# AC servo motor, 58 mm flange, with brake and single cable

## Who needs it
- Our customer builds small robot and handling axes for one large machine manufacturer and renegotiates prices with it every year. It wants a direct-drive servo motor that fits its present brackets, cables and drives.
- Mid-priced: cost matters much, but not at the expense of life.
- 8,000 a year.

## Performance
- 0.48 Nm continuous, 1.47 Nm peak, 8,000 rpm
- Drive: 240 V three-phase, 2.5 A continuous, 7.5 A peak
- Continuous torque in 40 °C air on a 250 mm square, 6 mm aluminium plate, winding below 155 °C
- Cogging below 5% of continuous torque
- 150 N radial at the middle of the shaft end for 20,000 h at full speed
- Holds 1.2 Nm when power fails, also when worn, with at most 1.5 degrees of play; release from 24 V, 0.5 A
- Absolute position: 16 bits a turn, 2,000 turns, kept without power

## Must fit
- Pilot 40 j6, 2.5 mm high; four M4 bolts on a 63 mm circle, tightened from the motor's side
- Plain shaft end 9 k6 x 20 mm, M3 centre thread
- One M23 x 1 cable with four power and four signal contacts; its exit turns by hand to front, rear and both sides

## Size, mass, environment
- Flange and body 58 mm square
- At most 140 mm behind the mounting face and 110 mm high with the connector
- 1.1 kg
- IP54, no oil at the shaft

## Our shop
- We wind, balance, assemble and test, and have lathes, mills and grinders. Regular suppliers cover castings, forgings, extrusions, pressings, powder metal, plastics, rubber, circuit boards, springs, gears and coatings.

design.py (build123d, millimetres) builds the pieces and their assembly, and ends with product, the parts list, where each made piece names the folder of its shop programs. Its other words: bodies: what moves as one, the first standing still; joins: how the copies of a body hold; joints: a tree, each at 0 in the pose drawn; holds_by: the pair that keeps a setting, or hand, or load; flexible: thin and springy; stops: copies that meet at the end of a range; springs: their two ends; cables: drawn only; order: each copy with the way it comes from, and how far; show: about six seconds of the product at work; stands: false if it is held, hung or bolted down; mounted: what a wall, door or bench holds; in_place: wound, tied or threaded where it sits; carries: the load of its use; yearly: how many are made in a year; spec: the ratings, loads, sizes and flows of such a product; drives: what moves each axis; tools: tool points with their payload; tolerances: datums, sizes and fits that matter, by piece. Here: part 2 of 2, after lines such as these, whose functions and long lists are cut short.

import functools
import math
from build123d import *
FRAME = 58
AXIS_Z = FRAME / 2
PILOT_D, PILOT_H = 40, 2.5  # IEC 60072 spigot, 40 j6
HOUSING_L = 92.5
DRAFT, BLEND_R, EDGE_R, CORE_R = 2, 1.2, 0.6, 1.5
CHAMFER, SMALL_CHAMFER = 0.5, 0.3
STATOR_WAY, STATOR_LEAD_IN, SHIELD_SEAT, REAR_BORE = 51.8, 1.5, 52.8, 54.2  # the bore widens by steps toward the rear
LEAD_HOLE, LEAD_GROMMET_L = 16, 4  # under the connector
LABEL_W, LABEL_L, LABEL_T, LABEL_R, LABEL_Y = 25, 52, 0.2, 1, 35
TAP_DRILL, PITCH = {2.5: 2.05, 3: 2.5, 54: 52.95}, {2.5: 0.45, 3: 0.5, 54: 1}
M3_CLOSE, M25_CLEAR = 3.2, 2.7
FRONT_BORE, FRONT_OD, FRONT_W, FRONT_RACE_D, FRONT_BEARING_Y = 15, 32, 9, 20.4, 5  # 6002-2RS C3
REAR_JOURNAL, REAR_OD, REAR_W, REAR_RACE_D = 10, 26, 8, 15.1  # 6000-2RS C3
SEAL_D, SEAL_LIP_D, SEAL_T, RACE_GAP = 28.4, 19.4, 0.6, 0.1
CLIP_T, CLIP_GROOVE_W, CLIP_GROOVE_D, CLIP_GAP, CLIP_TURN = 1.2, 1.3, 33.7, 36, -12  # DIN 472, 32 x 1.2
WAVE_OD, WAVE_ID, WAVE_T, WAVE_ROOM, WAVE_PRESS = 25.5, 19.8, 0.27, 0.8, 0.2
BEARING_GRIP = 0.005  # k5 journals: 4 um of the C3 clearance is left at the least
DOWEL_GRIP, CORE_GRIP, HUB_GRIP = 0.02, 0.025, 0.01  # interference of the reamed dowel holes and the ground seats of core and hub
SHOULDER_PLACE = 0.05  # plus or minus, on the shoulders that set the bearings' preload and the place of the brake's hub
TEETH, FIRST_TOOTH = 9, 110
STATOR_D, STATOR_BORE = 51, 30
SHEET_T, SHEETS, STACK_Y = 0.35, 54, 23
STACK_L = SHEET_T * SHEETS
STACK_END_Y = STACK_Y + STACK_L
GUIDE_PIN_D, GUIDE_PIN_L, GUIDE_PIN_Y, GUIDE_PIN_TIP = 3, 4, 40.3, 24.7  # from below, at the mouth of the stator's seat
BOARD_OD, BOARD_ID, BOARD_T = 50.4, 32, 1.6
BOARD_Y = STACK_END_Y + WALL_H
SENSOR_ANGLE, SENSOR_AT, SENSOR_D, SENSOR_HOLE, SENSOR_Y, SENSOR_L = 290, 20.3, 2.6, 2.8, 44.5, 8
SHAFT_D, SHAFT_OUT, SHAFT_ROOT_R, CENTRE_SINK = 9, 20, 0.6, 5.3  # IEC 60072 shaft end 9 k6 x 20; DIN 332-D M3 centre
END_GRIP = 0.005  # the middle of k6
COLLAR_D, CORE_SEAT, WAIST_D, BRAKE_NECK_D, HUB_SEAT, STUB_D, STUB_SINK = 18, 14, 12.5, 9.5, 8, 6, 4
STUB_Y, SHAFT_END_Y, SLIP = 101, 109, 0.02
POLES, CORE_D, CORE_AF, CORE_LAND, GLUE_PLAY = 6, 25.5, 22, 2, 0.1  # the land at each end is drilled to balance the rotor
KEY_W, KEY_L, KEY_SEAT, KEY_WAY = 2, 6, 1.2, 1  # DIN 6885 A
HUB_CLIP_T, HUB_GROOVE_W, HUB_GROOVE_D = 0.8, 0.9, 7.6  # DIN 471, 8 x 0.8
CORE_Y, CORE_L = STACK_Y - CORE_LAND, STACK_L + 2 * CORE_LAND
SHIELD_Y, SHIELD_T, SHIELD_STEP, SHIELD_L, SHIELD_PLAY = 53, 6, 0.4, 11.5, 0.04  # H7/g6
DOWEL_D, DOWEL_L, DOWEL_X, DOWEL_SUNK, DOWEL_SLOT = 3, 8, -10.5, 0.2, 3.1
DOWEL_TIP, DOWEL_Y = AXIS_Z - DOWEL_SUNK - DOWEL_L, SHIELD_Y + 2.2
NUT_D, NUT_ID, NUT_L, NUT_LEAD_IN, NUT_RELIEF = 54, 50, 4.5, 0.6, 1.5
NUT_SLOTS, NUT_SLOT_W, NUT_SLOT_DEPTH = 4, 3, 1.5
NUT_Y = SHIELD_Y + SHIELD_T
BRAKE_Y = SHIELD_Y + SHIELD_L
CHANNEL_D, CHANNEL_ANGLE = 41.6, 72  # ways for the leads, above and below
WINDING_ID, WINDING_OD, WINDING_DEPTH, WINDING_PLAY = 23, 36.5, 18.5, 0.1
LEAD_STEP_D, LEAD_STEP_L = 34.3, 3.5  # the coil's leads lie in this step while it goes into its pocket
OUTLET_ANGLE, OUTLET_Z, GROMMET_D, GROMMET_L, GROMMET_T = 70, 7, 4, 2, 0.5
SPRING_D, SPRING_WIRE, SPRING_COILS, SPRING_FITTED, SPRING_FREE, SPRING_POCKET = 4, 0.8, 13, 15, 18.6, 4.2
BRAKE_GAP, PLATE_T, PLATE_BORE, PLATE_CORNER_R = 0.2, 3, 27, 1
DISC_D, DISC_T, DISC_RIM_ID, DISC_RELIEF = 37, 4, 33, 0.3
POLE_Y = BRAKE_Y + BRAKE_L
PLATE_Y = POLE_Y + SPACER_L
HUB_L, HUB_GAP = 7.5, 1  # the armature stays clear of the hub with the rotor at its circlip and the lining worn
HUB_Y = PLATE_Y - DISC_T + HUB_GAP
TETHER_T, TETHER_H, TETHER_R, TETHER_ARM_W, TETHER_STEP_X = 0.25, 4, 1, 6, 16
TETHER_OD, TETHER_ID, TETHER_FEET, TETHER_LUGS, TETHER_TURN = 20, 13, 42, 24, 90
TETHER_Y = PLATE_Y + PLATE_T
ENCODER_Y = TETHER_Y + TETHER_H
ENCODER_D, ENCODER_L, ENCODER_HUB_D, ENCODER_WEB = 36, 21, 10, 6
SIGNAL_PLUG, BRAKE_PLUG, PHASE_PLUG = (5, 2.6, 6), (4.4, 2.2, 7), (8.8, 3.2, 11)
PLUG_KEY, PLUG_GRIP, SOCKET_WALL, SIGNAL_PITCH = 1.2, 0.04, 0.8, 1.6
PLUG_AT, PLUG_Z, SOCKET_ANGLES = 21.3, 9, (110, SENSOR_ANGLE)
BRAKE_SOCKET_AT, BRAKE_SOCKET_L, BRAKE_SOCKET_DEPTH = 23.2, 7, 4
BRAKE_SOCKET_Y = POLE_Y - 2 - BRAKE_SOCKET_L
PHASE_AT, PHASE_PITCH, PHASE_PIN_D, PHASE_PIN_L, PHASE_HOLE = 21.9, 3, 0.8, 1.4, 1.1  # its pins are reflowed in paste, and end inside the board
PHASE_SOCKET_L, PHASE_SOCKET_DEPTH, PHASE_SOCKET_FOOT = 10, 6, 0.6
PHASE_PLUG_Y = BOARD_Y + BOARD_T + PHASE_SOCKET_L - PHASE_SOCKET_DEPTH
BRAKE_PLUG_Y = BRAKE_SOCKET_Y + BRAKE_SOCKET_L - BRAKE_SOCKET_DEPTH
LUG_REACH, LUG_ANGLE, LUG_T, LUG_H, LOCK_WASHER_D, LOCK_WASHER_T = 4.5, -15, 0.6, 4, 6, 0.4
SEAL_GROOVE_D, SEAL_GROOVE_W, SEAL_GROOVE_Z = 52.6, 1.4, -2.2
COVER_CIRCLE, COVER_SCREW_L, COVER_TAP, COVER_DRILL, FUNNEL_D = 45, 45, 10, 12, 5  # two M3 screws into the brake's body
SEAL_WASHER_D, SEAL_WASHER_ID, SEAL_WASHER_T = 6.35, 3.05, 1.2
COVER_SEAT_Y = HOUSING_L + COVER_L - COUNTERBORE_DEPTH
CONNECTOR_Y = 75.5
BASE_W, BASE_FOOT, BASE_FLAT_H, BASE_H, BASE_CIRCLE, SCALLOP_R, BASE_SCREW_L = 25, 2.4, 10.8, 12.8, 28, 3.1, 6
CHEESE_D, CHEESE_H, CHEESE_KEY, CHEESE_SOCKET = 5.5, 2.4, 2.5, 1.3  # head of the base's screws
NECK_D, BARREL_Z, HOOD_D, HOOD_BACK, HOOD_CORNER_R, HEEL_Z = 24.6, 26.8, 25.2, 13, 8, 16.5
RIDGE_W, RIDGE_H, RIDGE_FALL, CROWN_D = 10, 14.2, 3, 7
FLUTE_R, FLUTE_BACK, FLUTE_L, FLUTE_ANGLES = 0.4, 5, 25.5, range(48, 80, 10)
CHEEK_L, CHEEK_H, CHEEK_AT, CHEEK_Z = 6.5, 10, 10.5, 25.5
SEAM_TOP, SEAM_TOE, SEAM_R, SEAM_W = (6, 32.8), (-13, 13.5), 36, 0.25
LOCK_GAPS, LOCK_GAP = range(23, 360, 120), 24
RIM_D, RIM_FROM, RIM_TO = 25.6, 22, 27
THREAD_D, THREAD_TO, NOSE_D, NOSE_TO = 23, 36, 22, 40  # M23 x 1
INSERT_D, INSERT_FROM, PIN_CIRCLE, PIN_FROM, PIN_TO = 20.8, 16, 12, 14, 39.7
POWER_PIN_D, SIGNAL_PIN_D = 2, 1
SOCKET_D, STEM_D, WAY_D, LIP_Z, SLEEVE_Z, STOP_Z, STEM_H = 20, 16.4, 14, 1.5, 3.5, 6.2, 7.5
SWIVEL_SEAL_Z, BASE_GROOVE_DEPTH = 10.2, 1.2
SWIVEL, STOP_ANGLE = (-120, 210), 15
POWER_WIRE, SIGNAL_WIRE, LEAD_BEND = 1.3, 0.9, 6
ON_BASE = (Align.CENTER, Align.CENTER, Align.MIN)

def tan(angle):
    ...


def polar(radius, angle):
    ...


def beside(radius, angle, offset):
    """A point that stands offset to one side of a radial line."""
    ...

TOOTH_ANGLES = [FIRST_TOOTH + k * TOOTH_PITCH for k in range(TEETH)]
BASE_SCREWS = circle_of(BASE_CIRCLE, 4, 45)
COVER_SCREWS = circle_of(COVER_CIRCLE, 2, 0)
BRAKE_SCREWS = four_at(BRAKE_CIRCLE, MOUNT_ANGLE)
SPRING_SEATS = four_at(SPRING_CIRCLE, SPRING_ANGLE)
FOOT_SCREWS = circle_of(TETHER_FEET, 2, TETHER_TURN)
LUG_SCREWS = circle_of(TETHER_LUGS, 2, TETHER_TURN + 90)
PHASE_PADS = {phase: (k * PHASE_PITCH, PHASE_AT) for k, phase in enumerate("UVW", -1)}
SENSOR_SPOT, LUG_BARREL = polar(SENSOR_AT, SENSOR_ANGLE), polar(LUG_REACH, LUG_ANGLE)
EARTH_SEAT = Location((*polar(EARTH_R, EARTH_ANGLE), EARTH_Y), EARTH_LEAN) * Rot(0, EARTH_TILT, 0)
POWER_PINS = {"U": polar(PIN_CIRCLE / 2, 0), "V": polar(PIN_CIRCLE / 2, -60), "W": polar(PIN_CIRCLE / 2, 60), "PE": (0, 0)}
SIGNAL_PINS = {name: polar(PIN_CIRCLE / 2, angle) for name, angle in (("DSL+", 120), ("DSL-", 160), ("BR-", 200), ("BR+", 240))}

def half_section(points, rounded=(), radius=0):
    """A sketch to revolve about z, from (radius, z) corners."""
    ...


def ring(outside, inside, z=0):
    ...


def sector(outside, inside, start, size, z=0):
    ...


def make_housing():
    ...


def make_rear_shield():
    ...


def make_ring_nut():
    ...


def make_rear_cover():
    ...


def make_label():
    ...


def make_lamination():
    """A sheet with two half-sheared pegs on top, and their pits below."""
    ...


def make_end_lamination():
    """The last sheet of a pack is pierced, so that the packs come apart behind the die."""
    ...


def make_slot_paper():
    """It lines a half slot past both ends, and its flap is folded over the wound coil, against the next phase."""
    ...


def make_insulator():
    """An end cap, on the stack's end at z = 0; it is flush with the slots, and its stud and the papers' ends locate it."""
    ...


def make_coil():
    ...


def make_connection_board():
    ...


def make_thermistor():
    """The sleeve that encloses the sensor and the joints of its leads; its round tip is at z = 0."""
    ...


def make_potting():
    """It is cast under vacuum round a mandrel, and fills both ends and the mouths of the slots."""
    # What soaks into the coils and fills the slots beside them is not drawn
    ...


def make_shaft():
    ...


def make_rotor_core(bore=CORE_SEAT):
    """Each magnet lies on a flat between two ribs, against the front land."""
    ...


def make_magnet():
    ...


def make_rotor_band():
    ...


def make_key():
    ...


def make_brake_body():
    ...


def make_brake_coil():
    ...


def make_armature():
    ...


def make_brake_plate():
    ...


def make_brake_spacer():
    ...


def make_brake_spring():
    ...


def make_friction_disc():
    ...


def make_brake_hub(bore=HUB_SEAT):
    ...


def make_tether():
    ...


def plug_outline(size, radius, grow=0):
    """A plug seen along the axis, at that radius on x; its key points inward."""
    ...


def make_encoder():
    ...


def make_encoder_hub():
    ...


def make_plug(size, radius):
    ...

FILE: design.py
def make_phase_socket():
    """It stands on the board at z = 0, on a foot that keeps it clear of the coils' tails."""
    width, height, _ = PHASE_PLUG
    with BuildPart() as socket:
        with Locations((PHASE_AT, 0)):
            Box(height, width - 1, PHASE_SOCKET_FOOT, align=ON_BASE)
            with Locations((0, 0, PHASE_SOCKET_FOOT)):
                Box(height + 2 * SOCKET_WALL, width + 2 * SOCKET_WALL, PHASE_SOCKET_L - PHASE_SOCKET_FOOT, align=ON_BASE)
            with Locations((0, 0, -PHASE_PIN_L)), GridLocations(0, PHASE_PITCH, 1, 3):
                Cylinder(PHASE_PIN_D / 2, PHASE_PIN_L, align=ON_BASE)
        extrude(plug_outline(PHASE_PLUG, PHASE_AT, -PLUG_GRIP).moved(Pos(Z=PHASE_SOCKET_L)), -PHASE_SOCKET_DEPTH, mode=Mode.SUBTRACT)
    return socket.part


def make_brake_socket():
    width, height, _ = BRAKE_PLUG
    with BuildPart() as socket:
        with BuildSketch():
            with Locations((BRAKE_SOCKET_AT + height / 2 + SOCKET_WALL, 0)):
                Rectangle(BRAKE_SOCKET_AT / 2, width + 2 * SOCKET_WALL, align=(Align.MAX, Align.CENTER))
            Circle(CHANNEL_D / 2, mode=Mode.SUBTRACT)  # saddle on the brake's body
        extrude(amount=BRAKE_SOCKET_L)
        extrude(plug_outline(BRAKE_PLUG, BRAKE_SOCKET_AT, -PLUG_GRIP).moved(Pos(Z=BRAKE_SOCKET_L)), -BRAKE_SOCKET_DEPTH, mode=Mode.SUBTRACT)
    return socket.part


# ---------------------------------------------------------------- connector (z up from the pad, the barrel toward -y)

def barrel_plane(forward):
    return Plane((0, -forward, BARREL_Z), x_dir=(1, 0, 0), z_dir=(0, -1, 0))


def make_connector_base():
    with BuildPart() as base:
        with BuildSketch():
            RectangleRounded(BASE_W, BASE_W, 2.5)
        extrude(amount=BASE_H)
        revolve(half_section([(STEM_D / 2 + 0.8, 0), (BASE_W, 0), (BASE_W, BASE_FLAT_H - (BASE_W - NECK_D / 2) * tan(35)), (NECK_D / 2, BASE_FLAT_H),
                              (NECK_D / 2, BASE_H), (SOCKET_D / 2, BASE_H), (SOCKET_D / 2, SLEEVE_Z), (STEM_D / 2 + 0.1, SLEEVE_Z),
                              (STEM_D / 2 + 0.1, LIP_Z), (STEM_D / 2 + 0.8, LIP_Z)]), mode=Mode.INTERSECT)
        with BuildSketch(Plane.XY.offset(BASE_FOOT)), PolarLocations(BASE_CIRCLE / 2 + SCALLOP_R, 4, 45):
            SlotCenterToCenter(2 * SCALLOP_R, 2 * SCALLOP_R)
        extrude(amount=BASE_H, mode=Mode.SUBTRACT)
        with Locations(*BASE_SCREWS):
            Hole(M3_CLOSE / 2)
        extrude(ring(SOCKET_D + 3.6, SOCKET_D - 0.4), BASE_GROOVE_DEPTH, mode=Mode.SUBTRACT)
        extrude(sector(SOCKET_D + 0.5, STEM_D + 0.4, SWIVEL[1] + STOP_ANGLE, STOP_ANGLE, STOP_Z), STEM_H - STOP_Z - 0.1, dir=(0, 0, 1))
    return base.part


@functools.cache
def connector_shell():
    """Elbow and barrel as one, before they are parted along their curved seam."""
    with BuildPart() as shell:
        with BuildSketch(barrel_plane(-HOOD_BACK)):
            Circle(HOOD_D / 2)
            x, z = polar(HOOD_D / 2, 45)
            Polygon((-x, z), (x, z), (RIDGE_W / 2, RIDGE_H), (-RIDGE_W / 2, RIDGE_H), align=None)
        extrude(amount=HOOD_BACK + RIM_FROM)
        with Locations((0, 0, HEEL_Z)):
            Box(NECK_D - 1, HOOD_BACK, BARREL_Z - HEEL_Z, align=(Align.CENTER, Align.MIN, Align.MIN))
        with BuildSketch(), Locations((0, HOOD_BACK)):
            RectangleRounded(HOOD_D + 0.2, FRAME, HOOD_CORNER_R, align=(Align.CENTER, Align.MAX))
        extrude(amount=FRAME, mode=Mode.INTERSECT)
        split(bisect_by=Plane((0, HOOD_BACK - CROWN_D, BARREL_Z + RIDGE_H)).rotated((RIDGE_FALL, 0, 0)), keep=Keep.BOTTOM)
        with Locations((0, HOOD_BACK - CROWN_D / 2 - CHAMFER, BARREL_Z + RIDGE_H)):
            Cylinder(CROWN_D / 2, 0.8)
        with BuildSketch(barrel_plane(-FLUTE_BACK)), Locations(*[polar(HOOD_D / 2 + FLUTE_R / 2, 90 + side * a) for a in FLUTE_ANGLES for side in (-1, 1)]):
            Circle(FLUTE_R)  # grip flutes
        extrude(amount=FLUTE_L, mode=Mode.SUBTRACT)
        with BuildSketch(Plane.YZ), Locations((-CHEEK_AT, CHEEK_Z)):
            RectangleRounded(CHEEK_L, CHEEK_H, CORE_R)  # flat on each cheek
        extrude(amount=HOOD_D / 2 + 0.1, both=True)
        with Locations((0, 0, BASE_H + 0.1)):
            Cylinder(NECK_D / 2, BARREL_Z - BASE_H, align=ON_BASE)
        with BuildPart(mode=Mode.PRIVATE) as nose:
            revolve(half_section([(0, RIM_FROM - 0.5), (RIM_D / 2, RIM_FROM - 0.5), (RIM_D / 2, RIM_TO - CHAMFER), (RIM_D / 2 - CHAMFER, RIM_TO), (NOSE_D / 2, RIM_TO),
                                  (NOSE_D / 2, RIM_TO + 1), (THREAD_D / 2, RIM_TO + 1.5), (THREAD_D / 2, THREAD_TO), (NOSE_D / 2, THREAD_TO + CHAMFER),
                                  (NOSE_D / 2, NOSE_TO - SMALL_CHAMFER), (NOSE_D / 2 - SMALL_CHAMFER, NOSE_TO), (0, NOSE_TO)]))
            for angle in LOCK_GAPS:  # the thread is broken for a quick-lock nut
                extrude(sector(RIM_D, NOSE_D + 0.1, angle, LOCK_GAP, RIM_TO + 0.5), NOSE_TO, dir=(0, 0, 1), mode=Mode.SUBTRACT)
        with Locations(barrel_plane(0)):
            add(nose.part)
        # Spigot with its seal groove, stem and rolled bead
        spigot, groove, stem = SOCKET_D / 2 - 0.05, SOCKET_D / 2 - 1.25, STEM_D / 2
        revolve(half_section([(0, 0.3), (stem + 0.6, 0.3), (stem + 0.6, LIP_Z - 0.05), (stem, LIP_Z - 0.05), (stem, STEM_H), (spigot, STEM_H),
                              (spigot, SWIVEL_SEAL_Z - 1), (groove, SWIVEL_SEAL_Z - 1), (groove, SWIVEL_SEAL_Z + 1), (spigot, SWIVEL_SEAL_Z + 1),
                              (spigot, HEEL_Z), (0, HEEL_Z)]))
        extrude(sector(SOCKET_D - 0.4, STEM_D - 0.5, 0, STOP_ANGLE, STOP_Z), STEM_H - STOP_Z, dir=(0, 0, 1))
        Cylinder(WAY_D / 2, BARREL_Z, align=ON_BASE, mode=Mode.SUBTRACT)
        with Locations(barrel_plane(-WAY_D / 2 - 1)):
            Cylinder(INSERT_D / 2 - 1.5, FRAME, align=ON_BASE, mode=Mode.SUBTRACT)
        with Locations(barrel_plane(INSERT_FROM)):
            Cylinder(INSERT_D / 2, FRAME, align=ON_BASE, mode=Mode.SUBTRACT)
    return shell.part


def under_seam(grow=0):
    """Side view of what belongs to the elbow."""
    top, toe = [(y - grow, z + grow) for y, z in (SEAM_TOP, SEAM_TOE)]
    with BuildSketch(Plane.YZ) as side:
        with BuildLine():
            RadiusArc(top, toe, SEAM_R)
            Polyline(toe, (toe[0], 0), (BASE_W, 0), (BASE_W, top[1]), top)
        make_face()
    return side.sketch


def make_connector_elbow():
    with BuildPart() as elbow:
        add(connector_shell())
        extrude(under_seam(), BASE_W, both=True, mode=Mode.INTERSECT)
    return elbow.part


def make_connector_barrel():
    with BuildPart() as seam:  # the halves meet inside; outside a fine groove shows
        extrude(under_seam(SEAM_W), BASE_W, both=True)
        Box(SOCKET_D, FRAME, 2 * FRAME, mode=Mode.SUBTRACT)
    with BuildPart() as barrel:
        add(connector_shell())
        extrude(under_seam(), BASE_W, both=True, mode=Mode.SUBTRACT)
        add(seam.part, mode=Mode.SUBTRACT)
    return barrel.part


def make_contact_insert():
    length = NOSE_TO - INSERT_FROM
    with BuildPart() as insert:
        Cylinder(INSERT_D / 2, length, align=ON_BASE)
        with Locations((0, 0, length)):
            Hole(INSERT_D / 2 - 1, length / 2)
        with Locations(*POWER_PINS.values()):
            Hole(POWER_PIN_D / 2 + 0.3)
        with Locations(*SIGNAL_PINS.values()):
            Hole(SIGNAL_PIN_D / 2 + 0.3)
    return insert.part


def make_pin(d):
    with BuildPart() as pin:
        Cylinder(d / 2, PIN_TO - PIN_FROM, align=ON_BASE)
        fillet(pin.edges().sort_by(Axis.Z)[-1], 0.4 * d)
        Cylinder(d / 2 + 0.3, (NOSE_TO + INSERT_FROM) / 2 - PIN_FROM, align=ON_BASE)  # crimp barrel
    return pin.part


def make_friction_sleeve():
    """A wavy band: its troughs grip the elbow's stem and its crests the base."""
    wall, squeeze = 0.7, 0.1
    with BuildPart() as sleeve:
        with BuildSketch():
            for offset, mode in ((0, Mode.ADD), (wall, Mode.SUBTRACT)):
                with BuildLine():
                    radii = (SOCKET_D / 2 - offset, STEM_D / 2 - squeeze + wall - offset)
                    Spline(*[polar(radii[k % 2], 30 * k) for k in range(12)], periodic=True)
                make_face(mode=mode)
        extrude(amount=STOP_Z - SLEEVE_Z - 0.2, dir=(0, 0, 1))
    return sleeve.part


def make_lead_sleeve():
    with BuildPart() as sleeve:
        extrude(ring(WAY_D, WAY_D - 2 * GROMMET_T), HEEL_Z)
    return sleeve.part


def make_grommet(hole, length):
    with BuildPart() as grommet:
        extrude(ring(hole, hole - 2 * GROMMET_T), -length)
        extrude(ring(hole + 2 * GROMMET_T, hole - 2 * GROMMET_T), GROMMET_T)
    return grommet.part


def make_earth_lug():
    with BuildPart() as lug:
        with BuildSketch():
            Circle(2.8)
            SlotCenterPoint(Vector(LUG_BARREL) / 2, LUG_BARREL, 2.8)
            Circle(M3_CLOSE / 2, mode=Mode.SUBTRACT)
        extrude(amount=LUG_T)
        extrude(ring(2.6, POWER_WIRE + 0.1).moved(Pos(*LUG_BARREL)), LUG_H)
    return lug.part


# ---------------------------------------------------------------- standard parts

def make_inner_ring(outside, bore, width, sealed=False):
    with BuildPart() as race:
        extrude(ring(outside, bore), width)
        chamfer(race.edges().filter_by(GeomType.CIRCLE).sort_by(SortBy.RADIUS)[:2], SMALL_CHAMFER)
        if sealed:
            for z in (0, width - SEAL_T - RACE_GAP):
                extrude(ring(SEAL_D, SEAL_LIP_D - 4 * RACE_GAP, z), SEAL_T + RACE_GAP, mode=Mode.SUBTRACT)
    return race.part


def make_outer_ring(outside, inner_ring, width, sealed=False):
    with BuildPart() as race:
        extrude(ring(outside, inner_ring + RACE_GAP), width)
        chamfer(race.edges().filter_by(GeomType.CIRCLE).sort_by(SortBy.RADIUS)[-2:], SMALL_CHAMFER)
        if sealed:
            for z in (0, width - SEAL_T):
                extrude(ring(SEAL_D, SEAL_LIP_D, z), SEAL_T, mode=Mode.SUBTRACT)
    return race.part


def make_bearing_seal():
    with BuildPart() as seal:
        extrude(ring(SEAL_D, SEAL_LIP_D), SEAL_T)
    return seal.part


def make_front_circlip():
    with BuildPart() as clip:
        with BuildSketch():
            Circle(CLIP_GROOVE_D / 2)
            with Locations((0, -0.7)):
                Circle(CLIP_GROOVE_D / 2 - 2.5, mode=Mode.SUBTRACT)
            eyes = [polar(FRONT_OD / 2 - 2, 270 + side * (CLIP_GAP / 2 + 8)) for side in (-1, 1)]
            with Locations(*eyes):
                Circle(2.3)
                Circle(1.2, mode=Mode.SUBTRACT)
            add(sector(PILOT_D, FRONT_BORE, 270 - CLIP_GAP / 2, CLIP_GAP), mode=Mode.SUBTRACT)
        extrude(amount=CLIP_T)
    return clip.part


def make_hub_circlip():
    with BuildPart() as clip:
        with BuildSketch():
            with Locations((0, 0.3)):
                Circle(HUB_GROOVE_D / 2 + 1.2)
            with Locations((0, -HUB_GROOVE_D / 2 - 1.4)), GridLocations(3.4, 0, 2, 1):
                Circle(1.4)
                Circle(0.6, mode=Mode.SUBTRACT)
            Circle(HUB_GROOVE_D / 2, mode=Mode.SUBTRACT)
            Rectangle(1, HUB_SEAT, align=(Align.CENTER, Align.MAX), mode=Mode.SUBTRACT)
        extrude(amount=HUB_CLIP_T)
    return clip.part


def make_wave_spring():
    """Three waves, 1.8 high when free; about 35 N once the play of the front circlip is taken up."""
    swing = (WAVE_ROOM + WAVE_PRESS - WAVE_T) / 2
    rims = [Spline(*[(*polar(d / 2, a), swing * (1 + math.cos(math.radians(3 * a)))) for a in range(0, 360, 15)], periodic=True) for d in (WAVE_ID, WAVE_OD)]
    with BuildPart() as spring:
        extrude(Face.make_surface_from_curves(*[rim.edge() for rim in rims]), WAVE_T, dir=(0, 0, 1))
    return spring.part


def make_o_ring(bore, cord):
    with BuildPart() as o_ring:
        Torus((bore + cord) / 2, cord / 2)
    return o_ring.part


def make_washer(outside, bore, thickness):
    with BuildPart() as washer:
        extrude(ring(outside, bore), thickness)
    return washer.part


def make_dowel(d, length):
    with BuildPart() as dowel:
        Cylinder(d / 2, length, align=ON_BASE)
        chamfer(dowel.edges().filter_by(GeomType.CIRCLE), d / 10)
    return dowel.part


def make_cap_screw(d, length):
    """ISO 4762."""
    head, key = {2.5: (4.5, 2), 3: (5.5, 2.5)}[d]
    with BuildPart() as screw:
        revolve(half_section([(0, -length), (0.38 * d, -length), (d / 2, 0.12 * d - length), (d / 2, 0), (head / 2, 0), (head / 2, 0.9 * d), (head / 2 - 0.1 * d, d), (0, d)]))
        with BuildSketch(Plane.XY.offset(d)):
            RegularPolygon(key / 2, 6, major_radius=False)
        extrude(amount=-0.55 * d, mode=Mode.SUBTRACT)
    return screw.part


def make_cheese_screw(length):
    with BuildPart() as screw:
        head = CHEESE_D / 2
        revolve(half_section([(0, -length), (1.5, -length), (1.5, 0), (head, 0), (head, CHEESE_H), (0, CHEESE_H)]))
        chamfer(screw.edges().sort_by(Axis.Z)[-1], SMALL_CHAMFER)
        with BuildSketch(Plane.XY.offset(CHEESE_H)):
            RegularPolygon(CHEESE_KEY / 2, 6, major_radius=False)
        extrude(amount=-CHEESE_SOCKET, mode=Mode.SUBTRACT)
    return screw.part


def make_pan_screw(length):
    """ISO 7045, M3."""
    with BuildPart() as screw:
        revolve(half_section([(0, -length), (1.15, -length), (1.5, 0.35 - length), (1.5, 0), (2.8, 0), (2.8, 2.4), (0, 2.4)], [(2.8, 2.4)], 1.3))
        with BuildSketch(Plane.XY.offset(2.4)), PolarLocations(0, 2, 0, 180):
            Rectangle(2.8, 0.7)
        extrude(amount=-1.4, mode=Mode.SUBTRACT)
    return screw.part


# ---------------------------------------------------------------- places

def at(y, spot=(0, 0), turn=0):
    """The place of a piece that lies along the shaft's axis, y behind the mounting face."""
    return Location(Plane((0, y, AXIS_Z), x_dir=(-1, 0, 0), z_dir=(0, 1, 0))) * Location((*spot, 0), turn)


def point(y, spot=(0, 0)):
    return [round(v, 3) for v in at(y, spot).position]


PAD = Location((0, CONNECTOR_Y, FRAME))
EARTH = at(0) * EARTH_SEAT
REVERSED, UPRIGHT = Rot(0, 180, 0), Rot(-90, 0, 0)

if __name__ == "__main__":
    lamination, end_lamination, insulator, coil, magnet = make_lamination(), make_end_lamination(), make_insulator(), make_coil(), make_magnet()
    paper = make_slot_paper()
    spacer, spring, plug, seal = make_brake_spacer(), make_brake_spring(), make_plug(SIGNAL_PLUG, PLUG_AT), make_bearing_seal()
    power_pin, signal_pin = make_pin(POWER_PIN_D), make_pin(SIGNAL_PIN_D)
    brake_screw, cover_screw, base_screw = make_cap_screw(3, 40), make_cap_screw(3, COVER_SCREW_L), make_cheese_screw(BASE_SCREW_L)
    tether_screw, seal_washer = make_cap_screw(2.5, 3), make_washer(SEAL_WASHER_D, SEAL_WASHER_ID, SEAL_WASHER_T)
    pins = PAD * Location(barrel_plane(PIN_FROM))
    assembly = Compound(children=[
        at(0) * make_housing(),  # Housing-1
        Location((0, LABEL_Y, FRAME)) * make_label(),  # Label-1
        *[at(STACK_Y + k * SHEET_T, turn=a - 90) * lamination for a in TOOTH_ANGLES for k in range(SHEETS - 1)],  # Lamination
        *[at(STACK_END_Y - SHEET_T, turn=a - 90) * end_lamination for a in TOOTH_ANGLES],  # End lamination
        at(GUIDE_PIN_Y, (0, -GUIDE_PIN_TIP - GUIDE_PIN_L)) * UPRIGHT * make_dowel(GUIDE_PIN_D, GUIDE_PIN_L),  # Guide pin-1
        *[at(y, turn=a - 90) * way * paper for a in TOOTH_ANGLES for y, way in ((STACK_Y, Rot()), (STACK_END_Y, REVERSED))],  # Slot paper
        *[at(y, turn=a - 90) * way * insulator for a in TOOTH_ANGLES for y, way in ((STACK_Y, REVERSED), (STACK_END_Y, Rot()))],  # Insulator
        *[at(STACK_Y, turn=a - 90) * coil for a in TOOTH_ANGLES],  # Coil
        at(BOARD_Y) * make_connection_board(),  # Connection board-1
        at(BOARD_Y + BOARD_T, turn=90) * make_phase_socket(),  # Phase socket-1
        at(PHASE_PLUG_Y, turn=90) * make_plug(PHASE_PLUG, PHASE_AT),  # Phase plug-1
        at(SENSOR_Y, SENSOR_SPOT) * make_thermistor(),  # Thermistor-1
        at(0) * make_potting(),  # Potting-1
        at(0) * make_shaft(),  # Shaft-1
        at(CORE_Y) * make_rotor_core(),  # Rotor core-1
        *[at(STACK_Y, turn=k * 360 / POLES) * magnet for k in range(POLES)],  # Magnet
        at(STACK_Y) * make_rotor_band(),  # Rotor band-1
        at(FRONT_BEARING_Y) * make_inner_ring(FRONT_RACE_D, FRONT_BORE, FRONT_W, sealed=True),  # Front bearing inner ring-1
        at(FRONT_BEARING_Y) * make_outer_ring(FRONT_OD, FRONT_RACE_D, FRONT_W, sealed=True),  # Front bearing outer ring-1
        *[at(FRONT_BEARING_Y + z) * seal for z in (0, FRONT_W - SEAL_T)],  # Bearing seal
        at(FRONT_BEARING_Y - CLIP_T, turn=CLIP_TURN) * make_front_circlip(),  # Front circlip-1
        at(SHIELD_Y) * make_inner_ring(REAR_RACE_D, REAR_JOURNAL, REAR_W),  # Rear bearing inner ring-1
        at(SHIELD_Y) * make_outer_ring(REAR_OD, REAR_RACE_D, REAR_W),  # Rear bearing outer ring-1
        at(SHIELD_Y) * make_rear_shield(),  # Rear shield-1
        at(SHIELD_Y + REAR_W / 2) * make_o_ring(25.5, 1.5),  # Bearing O-ring-1
        at(SHIELD_Y + REAR_W - WAVE_PRESS) * make_wave_spring(),  # Wave spring-1
        at(NUT_Y) * make_ring_nut(),  # Ring nut-1
        at(DOWEL_Y, (DOWEL_X, DOWEL_TIP)) * UPRIGHT * make_dowel(DOWEL_D, DOWEL_L),  # Dowel-1
        EARTH * make_earth_lug(),  # Earth lug-1
        EARTH * Pos(Z=LUG_T) * make_washer(LOCK_WASHER_D, M3_CLOSE, LOCK_WASHER_T),  # Lock washer-1
        EARTH * Pos(Z=LUG_T + LOCK_WASHER_T) * make_pan_screw(6),  # Earth screw-1
        at(BRAKE_Y + OUTLET_Z, polar(CHANNEL_D / 2, OUTLET_ANGLE), OUTLET_ANGLE - 90) * UPRIGHT * make_grommet(GROMMET_D, GROMMET_L),  # Grommet-1
        PAD * Pos(Z=-LEAD_GROMMET_L) * REVERSED * make_grommet(LEAD_HOLE, LEAD_GROMMET_L),  # Lead grommet-1
        at(BRAKE_Y) * make_brake_body(),  # Brake body-1
        at(POLE_Y - WINDING_DEPTH) * make_brake_coil(),  # Brake coil-1
        at(BRAKE_SOCKET_Y, turn=OUTLET_ANGLE) * make_brake_socket(),  # Brake socket-1
        at(BRAKE_PLUG_Y, turn=OUTLET_ANGLE) * make_plug(BRAKE_PLUG, BRAKE_SOCKET_AT),  # Brake plug-1
        *[at(POLE_Y + BRAKE_GAP - SPRING_FITTED, spot) * spring for spot in SPRING_SEATS],  # Brake spring
        at(POLE_Y + BRAKE_GAP) * make_armature(),  # Armature-1
        at(PLATE_Y - DISC_T) * make_friction_disc(),  # Friction disc-1
        *[at(POLE_Y, spot) * spacer for spot in BRAKE_SCREWS],  # Brake spacer
        at(PLATE_Y) * make_brake_plate(),  # Brake plate-1
        *[at(TETHER_Y, spot) * brake_screw for spot in BRAKE_SCREWS],  # Brake screw
        at(HUB_Y) * make_brake_hub(),  # Brake hub-1
        at(HUB_Y + HUB_L / 2, (0, HUB_SEAT / 2 - KEY_SEAT)) * make_key(),  # Key-1
        at(HUB_Y + HUB_L) * make_hub_circlip(),  # Hub circlip-1
        at(TETHER_Y, turn=TETHER_TURN) * make_tether(),  # Tether-1
        *[at(ENCODER_Y - TETHER_T, spot) * REVERSED * tether_screw for spot in LUG_SCREWS],  # Tether screw
        *[at(TETHER_Y + TETHER_T, spot) * tether_screw for spot in FOOT_SCREWS],  # Tether screw
        at(ENCODER_Y) * make_encoder(),  # Encoder-1
        at(ENCODER_Y) * make_encoder_hub(),  # Encoder hub-1
        at(SHAFT_END_Y + ENCODER_WEB) * make_cap_screw(3, 12),  # Encoder screw-1
        *[at(ENCODER_Y + PLUG_Z, turn=a) * plug for a in SOCKET_ANGLES],  # Plug
        at(HOUSING_L) * make_rear_cover(),  # Rear cover-1
        at(HOUSING_L + SEAL_GROOVE_Z) * make_o_ring(52.5, 1),  # Cover O-ring-1
        *[at(COVER_SEAT_Y, spot) * seal_washer for spot in COVER_SCREWS],  # Sealing washer
        *[at(COVER_SEAT_Y + SEAL_WASHER_T, spot) * cover_screw for spot in COVER_SCREWS],  # Cover screw
        PAD * make_connector_base(),  # Connector base-1
        PAD * Pos(Z=BASE_GROOVE_DEPTH / 2) * make_o_ring(20, 1.5),  # Base O-ring-1
        PAD * Pos(Z=SWIVEL_SEAL_Z) * make_o_ring(17.5, 1.5),  # Swivel O-ring-1
        PAD * Pos(Z=SLEEVE_Z) * make_friction_sleeve(),  # Friction sleeve-1
        PAD * make_connector_elbow(),  # Connector elbow-1
        PAD * make_lead_sleeve(),  # Lead sleeve-1
        PAD * make_connector_barrel(),  # Connector barrel-1
        PAD * Location(barrel_plane(INSERT_FROM)) * make_contact_insert(),  # Contact insert-1
        *[pins * Pos(*spot) * power_pin for spot in POWER_PINS.values()],  # Power pin
        *[pins * Pos(*spot) * signal_pin for spot in SIGNAL_PINS.values()],  # Signal pin
        *[PAD * Pos(*spot, BASE_FOOT) * base_screw for spot in BASE_SCREWS],  # Connector screw
    ])


# ---------------------------------------------------------------- product

FRONT, REAR, UP, DOWN = [0, -1, 0], [0, 1, 0], [0, 0, 1], [0, 0, -1]
OFF_EARTH_SEAT = [round(v, 4) for v in Plane(EARTH).z_dir]
OFF_OUTLET = [round(b - a, 3) for a, b in zip(point(0), point(0, polar(1, OUTLET_ANGLE)))]
FRONT_BEARING, REAR_BEARING = "BEARING 6002", "BEARING 6000"  # both are ordered 2RS, with clearance C3
CONNECTOR = "M23 angled rotatable receptacle, 4 + 4 pins, 630 V 30 A"
ENCODER = "multi-turn absolute encoder 36 mm, 18 + 12 bit, turns kept without a battery, two-wire link, 7 to 12 V 1 W, 9000 rpm, 115 C"


def copies(name, count, first=1):
    return [f"{name}-{k}" for k in range(first, first + count)]


def thread(male, d, start, end):
    return {"male": male, "d": d, "pitch": PITCH[d], "from": [0, 0, start], "to": [0, 0, end]}


def put(names, way, travel):
    return {"put": [names] if isinstance(names, str) else names, "from": way, "travel": travel}


def fitted(d, y, size):
    return {"at": [d / 2, 0, y], "size": size}


def placed(outside, inside, y):
    return {"at": [(outside + inside) / 4, 0, y], "place": SHOULDER_PLACE}


def stack(tooth):
    return [*copies("Lamination", SHEETS - 1, tooth * (SHEETS - 1) + 1), f"End lamination-{tooth + 1}"]


def tooth_steps(tooth):
    """The sheets are pressed together in the die's choke, and leave it as a pack."""
    first, *others = stack(tooth)
    return {"group": f"tooth {tooth + 1}", "steps": [
        {"put": [first]}, *[put(sheet, REAR, 2) for sheet in others],
        put(f"Insulator-{2 * tooth + 1}", FRONT, 15), put(f"Insulator-{2 * tooth + 2}", REAR, 15), put(copies("Slot paper", 2, 2 * tooth + 1), REAR, 30),
        {"put": [f"Coil-{tooth + 1}"], "in_place": "wound"}]}


def lead(pin, colour, start, riser):
    """A lead from its first points, up through the connector's stem at riser, into the crimp barrel of its pin."""
    x, z = {**POWER_PINS, **SIGNAL_PINS}[pin]
    rise = [riser[0], CONNECTOR_Y + riser[1]]
    return {"d": POWER_WIRE if pin in POWER_PINS else SIGNAL_WIRE, "finish": f"{colour} plastic", "through": [
        *[["frame", *step] for step in start],
        ["frame", [*rise, FRAME - 2], UP],
        ["connector", [*rise, round(FRAME + BARREL_Z + z - LEAD_BEND, 2)], UP],
        ["connector", [round(x, 2), CONNECTOR_Y - PIN_FROM, round(FRAME + BARREL_Z + z, 2)], FRONT]]}


def phase_lead(phase, colour, riser):
    return lead(phase, colour, [(point(PHASE_PLUG_Y + PHASE_PLUG[2], PHASE_PADS[phase]), REAR)], riser)


def earth_lead(riser):
    barrel = [round(v, 3) for v in (EARTH * Pos(*LUG_BARREL, LUG_H)).position]
    return lead("PE", "green", [(barrel, OFF_EARTH_SEAT), (point(CONNECTOR_Y + 2.5, (-6, 22)), [-1, 0, 0])], riser)

def brake_lead(pin, colour, side, riser):
    """Out of the plug's rear end, and in a loop forward to the connector."""
    end, pole = BRAKE_PLUG_Y + BRAKE_PLUG[2], beside(BRAKE_SOCKET_AT, OUTLET_ANGLE, side * SIGNAL_PITCH / 2)
    back = (side * SIGNAL_PITCH / 2, PHASE_AT)
    apex = point(end + (pole[0] - back[0]) / 2, ((pole[0] + back[0]) / 2, PHASE_AT))
    return lead(pin, colour, [(point(end, pole), REAR), (apex, [1, 0, 0]), (point(end, back), FRONT), (point(CONNECTOR_Y + riser[1] + LEAD_BEND, back), FRONT)], riser)


def coil_lead(colour, side):
    outlet = [point(BRAKE_Y + OUTLET_Z, beside(r, OUTLET_ANGLE, 0.6 * side)) for r in (LEAD_STEP_D / 2, CHANNEL_D / 2 - GROMMET_T)]
    return {"d": SIGNAL_WIRE, "finish": f"{colour} plastic", "through": [
        *[["frame", spot, OFF_OUTLET] for spot in outlet],
        ["frame", point(BRAKE_SOCKET_Y, beside(BRAKE_SOCKET_AT, OUTLET_ANGLE, side * SIGNAL_PITCH / 2)), REAR]]}


def encoder_lead(pin, colour, side, riser):
    way = ((ENCODER_Y + PLUG_Z, PLUG_AT), (POLE_Y, PHASE_AT))
    return lead(pin, colour, [(point(y, beside(r, SOCKET_ANGLES[0], side * SIGNAL_PITCH / 2)), FRONT) for y, r in way], riser)


def sensor_lead(side):
    way = ((NUT_Y + NUT_L, PLUG_AT), (POLE_Y, BRAKE_SOCKET_AT), (ENCODER_Y + PLUG_Z, PLUG_AT))
    return {"d": SIGNAL_WIRE, "finish": "yellow plastic", "through": [
        ["frame", point(SENSOR_Y + SENSOR_L, beside(SENSOR_AT, SENSOR_ANGLE, side * SIGNAL_WIRE / 2)), REAR],
        *[["frame", point(y, beside(r, SENSOR_ANGLE, side * SIGNAL_PITCH / 2)), REAR] for y, r in way]]}


ELBOW = ["Connector elbow-1", "Connector barrel-1", "Swivel O-ring-1", "Lead sleeve-1"]
PINS = [*copies("Power pin", len(POWER_PINS)), *copies("Signal pin", len(SIGNAL_PINS))]

product = {
    "name": "AC servo motor, 58 mm flange, with brake and single-cable connector",
    "yearly": 8000,
    "pieces": {
        "Housing": {"folder": "housing", "material": "aluminium A380", "finish": "black paint",  # the flange's turned faces are bare
                    "threads": [thread(False, NUT_D, NUT_Y, NUT_Y + NUT_L)]},
        "Rear shield": {"folder": "rear_shield", "material": "aluminium A380", "finish": "aluminium"},
        "Ring nut": {"folder": "ring_nut", "material": "aluminium 6061-T6", "finish": "aluminium", "threads": [thread(True, NUT_D, NUT_LEAD_IN, NUT_L - NUT_SLOT_DEPTH)]},
        "Rear cover": {"folder": "rear_cover", "material": "aluminium A380", "finish": "black paint"},
        "Label": {"folder": "label", "material": "PET", "finish": "white plastic"},
        "Lamination": {"folder": "lamination", "material": "electrical steel M270-35A", "finish": "grey varnish"},  # the strip is sold with its insulating C5 coat
        "End lamination": {"folder": "end_lamination", "material": "electrical steel M270-35A", "finish": "grey varnish"},  # the same strip
        "Insulator": {"folder": "insulator", "material": "PPS-GF40", "finish": "#d9cfb4 plastic"},
        "Connection board": {"folder": "connection_board", "material": "FR4", "finish": "green plastic"},
        "Shaft": {"folder": "shaft", "material": "steel C45", "finish": "steel"},
        "Rotor core": {"folder": "rotor_core", "material": "sintered steel", "finish": "steel"},  # soft magnetic iron powder
        "Brake body": {"folder": "brake_body", "material": "sintered steel", "finish": "blackened steel"},  # soft magnetic iron powder
        "Armature": {"folder": "armature", "material": "mild steel S235", "finish": "steel"},
        "Brake plate": {"folder": "brake_plate", "material": "mild steel S235", "finish": "steel"},
        "Brake spacer": {"folder": "brake_spacer", "material": "stainless steel 303", "finish": "stainless steel"},
        "Brake spring": {"folder": "brake_spring", "material": "spring steel", "finish": "steel"},
        "Friction disc": {"folder": "friction_disc", "material": "bakelite", "finish": "#5a4632 plastic"},  # phenolic friction compound, static friction 0.4
        "Brake hub": {"folder": "brake_hub", "material": "sintered steel", "finish": "steel"},
        "Tether": {"folder": "tether", "material": "stainless spring steel 301", "finish": "stainless steel"},
        "Coil": {"bought": "enamelled copper wire 0.335 mm class H, 90 turns", "material": "copper", "finish": "copper", "grams": 4.7},
        "Slot paper": {"bought": "aramid insulating paper 0.13 mm class H, 3 kV, from a slit roll", "material": "aramid", "finish": "#efe9d8 plastic", "grams": 0.04, "flexible": True},
        "Thermistor": {"bought": "winding thermistor PTC 1k with its leads in a double aramid and polyester sleeve, reinforced insulation 4 kV",
                       "material": "aramid", "finish": "blue plastic", "grams": 0.1},
        "Potting": {"bought": "two-part epoxy potting resin, class F", "material": "epoxy", "finish": "clear", "grams": 26},
        "Magnet": {"bought": "NdFeB bread-loaf magnet N42SH, nickel plated", "material": "NdFeB", "finish": "nickel", "grams": 4.2},
        "Rotor band": {"bought": "aramid cord, wetted with epoxy", "material": "aramid", "finish": "#c9a227 plastic", "grams": 0.7, "flexible": True},  # stiff once cured
        "Front bearing inner ring": {"bought": FRONT_BEARING},
        "Front bearing outer ring": {"bought": FRONT_BEARING, "finish": "steel"},
        "Bearing seal": {"bought": "2RS lip seal, supplied with the 6002", "material": "rubber NBR", "finish": "black rubber", "grams": 0.3},  # its lip rubs
        "Rear bearing inner ring": {"bought": REAR_BEARING},
        "Rear bearing outer ring": {"bought": REAR_BEARING},
        "Front circlip": {"bought": "circlip DIN 472 32 x 1.2", "material": "spring steel", "finish": "blackened steel", "flexible": True},
        "Hub circlip": {"bought": "circlip DIN 471 8 x 0.8", "material": "spring steel", "finish": "blackened steel", "flexible": True},
        "Wave spring": {"bought": "wave spring washer 25.5 x 19.8 x 0.27, bearing preload", "material": "spring steel", "finish": "steel", "flexible": True},
        "Key": {"bought": "parallel key DIN 6885 A 2 x 2 x 6", "material": "steel C45", "finish": "steel"},
        "Dowel": {"bought": "ISO2338 3x8"},
        "Guide pin": {"bought": "ISO2338 3x4"},
        "Brake coil": {"bought": "potted solenoid coil 24 V 10 W, 1500 turns of 0.236 mm", "material": "copper", "finish": "copper", "grams": 60},
        "Encoder": {"bought": ENCODER, "material": "aluminium", "finish": "dark grey plastic", "grams": 38,
                    "threads": [{"male": False, "d": 2.5, "pitch": PITCH[2.5], "from": [*spot, 0], "to": [*spot, 5]} for spot in LUG_SCREWS]},
        "Encoder hub": {"bought": ENCODER, "material": "stainless steel 303", "finish": "stainless steel", "grams": 12},
        "Plug": {"bought": "keyed crimp plug, 2 poles, 1 A", "material": "PA6-GF30 V0", "finish": "white plastic", "grams": 0.1},
        "Brake plug": {"bought": "keyed crimp plug, 2 poles, 2 A", "material": "PA6-GF30 V0", "finish": "black plastic", "grams": 0.1},
        "Brake socket": {"bought": "keyed crimp socket, 2 poles, 2 A", "material": "PA6-GF30 V0", "finish": "black plastic", "grams": 0.2},
        "Phase plug": {"bought": "keyed crimp plug, 3 poles, 3 mm pitch, 600 V 8 A", "material": "PA6-GF30 V0", "finish": "black plastic", "grams": 0.6},
        "Phase socket": {"bought": "keyed board socket, 3 poles, 3 mm pitch, 600 V 8 A", "material": "PA6-GF30 V0", "finish": "black plastic", "grams": 0.7},
        "Grommet": {"bought": "sleeve grommet 3 x 4 x 2", "material": "silicone", "finish": "black rubber"},
        "Lead grommet": {"bought": "sleeve grommet 15 x 16 x 4", "material": "silicone", "finish": "black rubber"},
        "Sealing washer": {"bought": "bonded sealing washer 3.05 x 6.35 x 1.2, steel with NBR lip", "material": "steel", "finish": "zinc steel"},  # its lip is not drawn
        "Lock washer": {"bought": "serrated lock washer DIN 6798 A 3.2", "material": "spring steel", "finish": "zinc steel"},  # drawn flat
        "Earth lug": {"bought": "angled ring terminal M3, tinned", "material": "copper", "finish": "tin", "grams": 0.3},
        "Connector base": {"bought": CONNECTOR, "material": "zinc", "finish": "chrome", "grams": 17},
        "Connector elbow": {"bought": CONNECTOR, "material": "zinc", "finish": "chrome", "grams": 27},
        "Connector barrel": {"bought": CONNECTOR, "material": "zinc", "finish": "chrome", "grams": 42},
        "Contact insert": {"bought": CONNECTOR, "material": "PA6", "finish": "#5c1a18 plastic", "grams": 5},
        "Power pin": {"bought": CONNECTOR, "material": "brass", "finish": "gold", "grams": 0.9},
        "Signal pin": {"bought": CONNECTOR, "material": "brass", "finish": "gold", "grams": 0.3},
        "Friction sleeve": {"bought": CONNECTOR, "material": "acetal (POM)", "finish": "white plastic", "grams": 0.2, "flexible": True},
        "Lead sleeve": {"bought": CONNECTOR, "material": "PA6", "finish": "black plastic", "grams": 0.5},
        "Swivel O-ring": {"bought": CONNECTOR, "material": "rubber FKM", "finish": "black rubber", "grams": 0.2},
        "Base O-ring": {"bought": "ORING 20x1.5", "material": "rubber NBR"},
        "Bearing O-ring": {"bought": "ORING 25.5x1.5", "material": "rubber FKM"},
        "Cover O-ring": {"bought": "ORING 52.5x1", "material": "rubber NBR"},
        "Connector screw": {"bought": "cheese head screw ISO 14580 M3x6, thread precoated to seal and lock", "material": "steel", "finish": "blackened steel",
                            "threads": [thread(True, 3, 0, -BASE_SCREW_L)]},  # its socket has six lobes
        "Earth screw": {"bought": "ISO7045 M3x6"},
        "Brake screw": {"bought": "ISO4762 M3x40 with locking patch"},
        "Cover screw": {"bought": "ISO4762 M3x45 A2-70 with locking patch", "finish": "stainless steel"},
        "Encoder screw": {"bought": "ISO4762 M3x12 with locking patch"},
        "Tether screw": {"bought": "ISO4762 M2.5x3 with locking patch"},
    },
    "bodies": {
        "frame": ["Housing-1"],
        "rotor": ["Shaft-1", "Rotor core-1", *copies("Magnet", POLES), "Rotor band-1", "Front bearing inner ring-1", "Rear bearing inner ring-1",
                  "Key-1", "Brake hub-1", "Hub circlip-1", "Friction disc-1", "Encoder hub-1", "Encoder screw-1"],  # the disc floats along its hub
        "armature": ["Armature-1"],
        "connector": [*ELBOW, "Contact insert-1", *PINS],
    },
    "joins": [
        *[[a, b, "press"] for k in range(TEETH) for a, b in zip(stack(k)[1:], stack(k))],  # peg in pit
        # A laser pulse at each end of all nine joints tacks the teeth into a ring, on its outside; this ring as a whole is a shrink fit in the housing
        *[[stack(k)[end], stack((k + 1) % TEETH)[end], "weld"] for k in range(TEETH) for end in (0, -1)],
        *[[name, "Connection board-1", "solder"] for name in (*copies("Coil", TEETH), "Phase socket-1")],
        *[["Potting-1", name, "glue"] for name in ("Housing-1", "Connection board-1", "Thermistor-1", *copies("Coil", TEETH))],
        ["Brake hub-1", "Shaft-1", "press"],
        ["Rotor core-1", "Shaft-1", "press"],
        *[[name, "Rotor core-1", "glue"] for name in copies("Magnet", POLES)],
        *[["Rotor band-1", name, "glue"] for name in copies("Magnet", POLES)],
        ["Front bearing inner ring-1", "Shaft-1", "press"],
        ["Rear bearing inner ring-1", "Shaft-1", "press"],
        *[[name, "Front bearing outer ring-1", "press"] for name in copies("Bearing seal", 2)],
        ["Bearing O-ring-1", "Rear bearing outer ring-1", "press"],  # it stops the race creeping round but lets it slide
        *[[name, "Housing-1", "press"] for name in ("Dowel-1", "Guide pin-1")],  # each plugs its own hole
        ["Brake coil-1", "Brake body-1", "glue"],
        ["Brake socket-1", "Brake body-1", "glue"],
        ["Grommet-1", "Brake body-1", "press"],
        ["Lead grommet-1", "Housing-1", "press"],
        # The plugs latch in their sockets
        *[[name, "Encoder-1", "press"] for name in copies("Plug", 2)],
        ["Phase plug-1", "Phase socket-1", "press"],
        ["Brake plug-1", "Brake socket-1", "press"],
        ["Label-1", "Housing-1", "glue"],
    ],
    "joints": [
        {"name": "shaft", "type": "hinge", "on": "frame", "moves": "rotor", "at": point(FRONT_BEARING_Y + FRONT_W / 2), "axis": FRONT},
        # At 120 C and 21.6 V the brake coil has 420 ampere-turns. Against 141 N of the springs it pulls with 265 N at the new gap and 180 N at 0.3,
        # and lifts the armature until the lining has worn to a gap of 0.35. This slide has no entry under drives
        {"name": "brake release", "type": "slide", "on": "frame", "moves": "armature", "at": point(POLE_Y + BRAKE_GAP), "axis": FRONT, "range": [0, BRAKE_GAP]},
        {"name": "swivel", "type": "hinge", "on": "frame", "moves": "connector", "at": [0, CONNECTOR_Y, FRAME + STEM_H], "axis": UP, "range": list(SWIVEL),
         "holds_by": ["Friction sleeve-1", "Connector elbow-1"]},
    ],
    "stops": [
        {"joint": "brake release", "at": 0, "between": ["Armature-1", "Friction disc-1"]},
        {"joint": "brake release", "at": BRAKE_GAP, "between": ["Armature-1", "Brake body-1"]},
        *[{"joint": "swivel", "at": end, "between": ["Connector elbow-1", "Connector base-1"]} for end in SWIVEL],
    ],
    "springs": [{"copy": name, "from": ["frame", point(POLE_Y + BRAKE_GAP - SPRING_FITTED, spot)], "to": ["armature", point(POLE_Y + BRAKE_GAP, spot)]}
                for name, spot in zip(copies("Brake spring", 4), SPRING_SEATS)],
    # 270 turns a phase give 0.27 N m/A: 0.48 N m at 1.8 A, 1.47 N m at 5.8 A; at 8,000 rpm the motor induces 130 V between lines.
    "drives": [{"joint": "shaft", "by": ["Coil-1", "Magnet-1"], "rated": 0.48, "peak": 1.47, "speed": 48000, "brake": True}],
    "tools": [{"on": "Shaft-1", "at": point(-SHAFT_OUT), "payload_kg": 0}],
    "carries": [{"on": ["Shaft-1"], "newtons": 150}],
    # All rails come from the separate drive, through the M23 connector; fuses, stop button and safe torque off are in that drive.
    #   Phases U, V, W: 240 V, 1.8 A, 5.8 A peak; 2 mm pins, 0.5 mm2 leads to the phase plug, three coils in series each, star point on the board.
    #   Earth: middle pin, 0.5 mm2 lead to the lug under its own screw on a bare seat in the housing. Shield and cover are clamped to the housing on bare faces.
    #   Brake: 24 V, 0.44 A from the drive's brake output; 1 mm pins, red and blue leads to the brake plug. Without it the springs shut the brake.
    #   Encoder: 7 to 12 V, 0.15 A, with the data on the same pair; 1 mm pins, white and violet leads to plug 1.
    #   Thermistor: read by the encoder; its own yellow pair runs to plug 2, and touches no copper of the board.
    # All leads have ETFE insulation for 150 C.
    # Connector, leads, three plugs and lug are one harness. Its leads are 30 mm longer than drawn and lie looped in the elbow, for plugging and for the swivel
    "cables": [
        phase_lead("U", "black", (3.5, -3.5)),
        phase_lead("V", "brown", (0.5, -4.5)),
        phase_lead("W", "grey", (-2.5, -4)),
        earth_lead((1, 3.5)),
        brake_lead("BR+", "red", -1, (0.8, 1.5)),
        brake_lead("BR-", "blue", 1, (-0.8, 1.5)),
        encoder_lead("DSL+", "white", -1, (2.6, 2.5)),
        encoder_lead("DSL-", "violet", 1, (4.2, 2.5)),
        coil_lead("red", -1),
        coil_lead("blue", 1),
        *[sensor_lead(side) for side in (-1, 1)],
    ],
    "order": [
        *[tooth_steps(k) for k in range(TEETH)],
        {"group": "board", "steps": [{"put": ["Connection board-1"]}, put("Phase socket-1", REAR, 5)]},
        {"group": "stator", "steps": [
            {"put": ["@tooth 1"]}, *[put(f"@tooth {k + 1}", REAR, 40) for k in range(1, TEETH)],
            put("@board", REAR, 10), put("Thermistor-1", REAR, 10)]},
        {"put": ["Housing-1"]},
        put("Guide pin-1", DOWN, 6),
        put("@stator", REAR, 85),  # into the housing heated to 180 C, which gives 0.1 of play
        {"put": ["Potting-1"], "in_place": "poured"},
        {"group": "front bearing", "steps": [  # it is sold with its seals in
            {"put": ["Front bearing inner ring-1", "Front bearing outer ring-1"]}, put("Bearing seal-1", FRONT, 3), put("Bearing seal-2", REAR, 3)]},
        {"group": "rotor", "steps": [
            {"put": ["Shaft-1"]},
            put("Rotor core-1", REAR, 90),
            put(copies("Magnet", POLES), REAR, 90),
            {"put": ["Rotor band-1"], "in_place": "wound"},  # the rotor is then cured, magnetised and balanced
            put("@front bearing", FRONT, 40),
            put(["Rear bearing inner ring-1", "Rear bearing outer ring-1"], REAR, 60)]},
        put("@rotor", FRONT, 120),
        put("Front circlip-1", FRONT, 30),
        put("Dowel-1", UP, 12),
        {"group": "shield", "steps": [{"put": ["Rear shield-1"]}, put("Wave spring-1", FRONT, 15), put("Bearing O-ring-1", FRONT, 15)]},
        put("@shield", REAR, 60),  # its open notches pass over the phase socket and the thermistor's pair
        put("Ring nut-1", REAR, 55),  # to 35 N m; its thread lock is not among the joins
        put("Lead grommet-1", DOWN, 6),
        # The harness is made on the bench. The leads come with their plugs and lug, and are pushed up the stem and out of the open nose.
        # There they are crimped to the loose pins; these snap into the insert from behind, and the insert into the barrel.
        {"group": "contacts", "steps": [{"put": ["Contact insert-1"]}, put(PINS, REAR, 30)]},
        {"group": "connector", "steps": [{"put": ["Connector base-1", "Friction sleeve-1", *ELBOW]}, put("@contacts", FRONT, 27), put("Base O-ring-1", DOWN, 5)]},
        put("@connector", UP, 20),  # plugs and lug drop through the grommet into the bore, which is still empty
        # Each screw slips in under the elbow from its corner; the elbow is swivelled aside for the driver.
        *[{"put": [name], "path": [[0, 0, BASE_SCREW_L + 0.05], [*spot, 0]]} for name, spot in zip(copies("Connector screw", 4), BASE_SCREWS)],
        put("Phase plug-1", REAR, 12),
        put("Earth lug-1", OFF_EARTH_SEAT, 20), put("Lock washer-1", OFF_EARTH_SEAT, 20), put("Earth screw-1", OFF_EARTH_SEAT, 26),
        # The brake is stacked in place with the flange down, so the disc lies free while it finds the hub's teeth.
        {"group": "brake magnet", "steps": [
            {"put": ["Brake body-1"]}, put("Brake coil-1", REAR, 20), put("Grommet-1", OFF_OUTLET, 5),
            put("Brake socket-1", REAR, 10), put(copies("Brake spring", 4), REAR, 18)]},
        put("@brake magnet", REAR, 50),
        put("Brake plug-1", REAR, 8),
        put("Armature-1", REAR, 25),
        put(copies("Brake spacer", 4), REAR, 10),
        put("Key-1", UP, 5),
        put("Brake hub-1", REAR, 25),  # warmed to 150 C; it pushes the armature down on its springs
        put("Hub circlip-1", REAR, 15),
        put("Friction disc-1", REAR, 20),
        put("Brake plate-1", REAR, 20),
        put(copies("Brake screw", 4), REAR, 45),
        {"group": "encoder", "steps": [{"put": ["Encoder-1", "Encoder hub-1"]}, put("Tether-1", FRONT, 10), put(copies("Tether screw", 2), FRONT, 10)]},
        put("@encoder", REAR, 20),
        put("Encoder screw-1", REAR, 25),
        put(copies("Tether screw", 2, 3), REAR, 35),
        put(copies("Plug", 2), FRONT, 6),
        {"group": "cover", "steps": [{"put": ["Rear cover-1"]}, put("Cover O-ring-1", FRONT, 8)]},
        put("@cover", REAR, 45),
        put(copies("Sealing washer", 2), REAR, 5),
        put(copies("Cover screw", 2), REAR, 50),  # to 0.4 N m: 700 N each, and 1,350 N at 100 C, under half of what screw and seat bear
        put("Label-1", UP, 5),
    ],
    "show": [
        {"move": {"swivel": 180}, "seconds": 1},
        {"move": {"brake release": BRAKE_GAP}, "seconds": 0.3},
        {"move": {"shaft": 90}, "seconds": 0.5},
        {"move": {"shaft": -90}, "seconds": 0.7},
        {"move": {"shaft": 1080}, "seconds": 2.2},
        {"move": {"brake release": 0}, "seconds": 0.3},
        {"move": {"swivel": 0}, "seconds": 1},
    ],
    "tolerances": {
        "Shaft": {"general": "ISO 2768-mK",
                  "datums": [[(COLLAR_D + FRONT_BORE) / 4, 0, FRONT_BEARING_Y + FRONT_W], [(FRONT_BORE + BEARING_GRIP) / 2, 0, FRONT_BEARING_Y]],
                  "features": [fitted(SHAFT_D + END_GRIP, -SHAFT_OUT / 2, [-0.004, 0.005]),  # 9 k6
                               fitted(FRONT_BORE + BEARING_GRIP, FRONT_BEARING_Y, [-0.004, 0.004]),  # 15 k5
                               fitted(REAR_JOURNAL + BEARING_GRIP, SHIELD_Y + REAR_W / 2, [-0.004, 0.002]),  # 10 k5
                               fitted(CORE_SEAT + CORE_GRIP, CORE_Y + CORE_L / 2, "js6"),
                               placed(WAIST_D, REAR_JOURNAL, SHIELD_Y), placed(BRAKE_NECK_D, HUB_SEAT, HUB_Y)]},
        "Housing": {"features": [fitted(PILOT_D, -PILOT_H / 2, [-0.005, 0.011]),  # 40 j6
                                 fitted(STATOR_D, STACK_Y + STACK_L / 2, "H7"),
                                 placed(CLIP_GROOVE_D, FRONT_OD, FRONT_BEARING_Y - CLIP_GROOVE_W), placed(SHIELD_SEAT, STATOR_WAY, SHIELD_Y)]},
    },
    "stands": False,
    "mounted": ["Housing-1"],
    "spec": {
        "grams": 1100, "size": [FRAME, 147, 99], "mates": [["Housing-1", "PCD 63"]], "volts": 240, "ip": 54,
        "loads": [{"joint": "shaft", "newton_metres": 1.47}],
    },
}
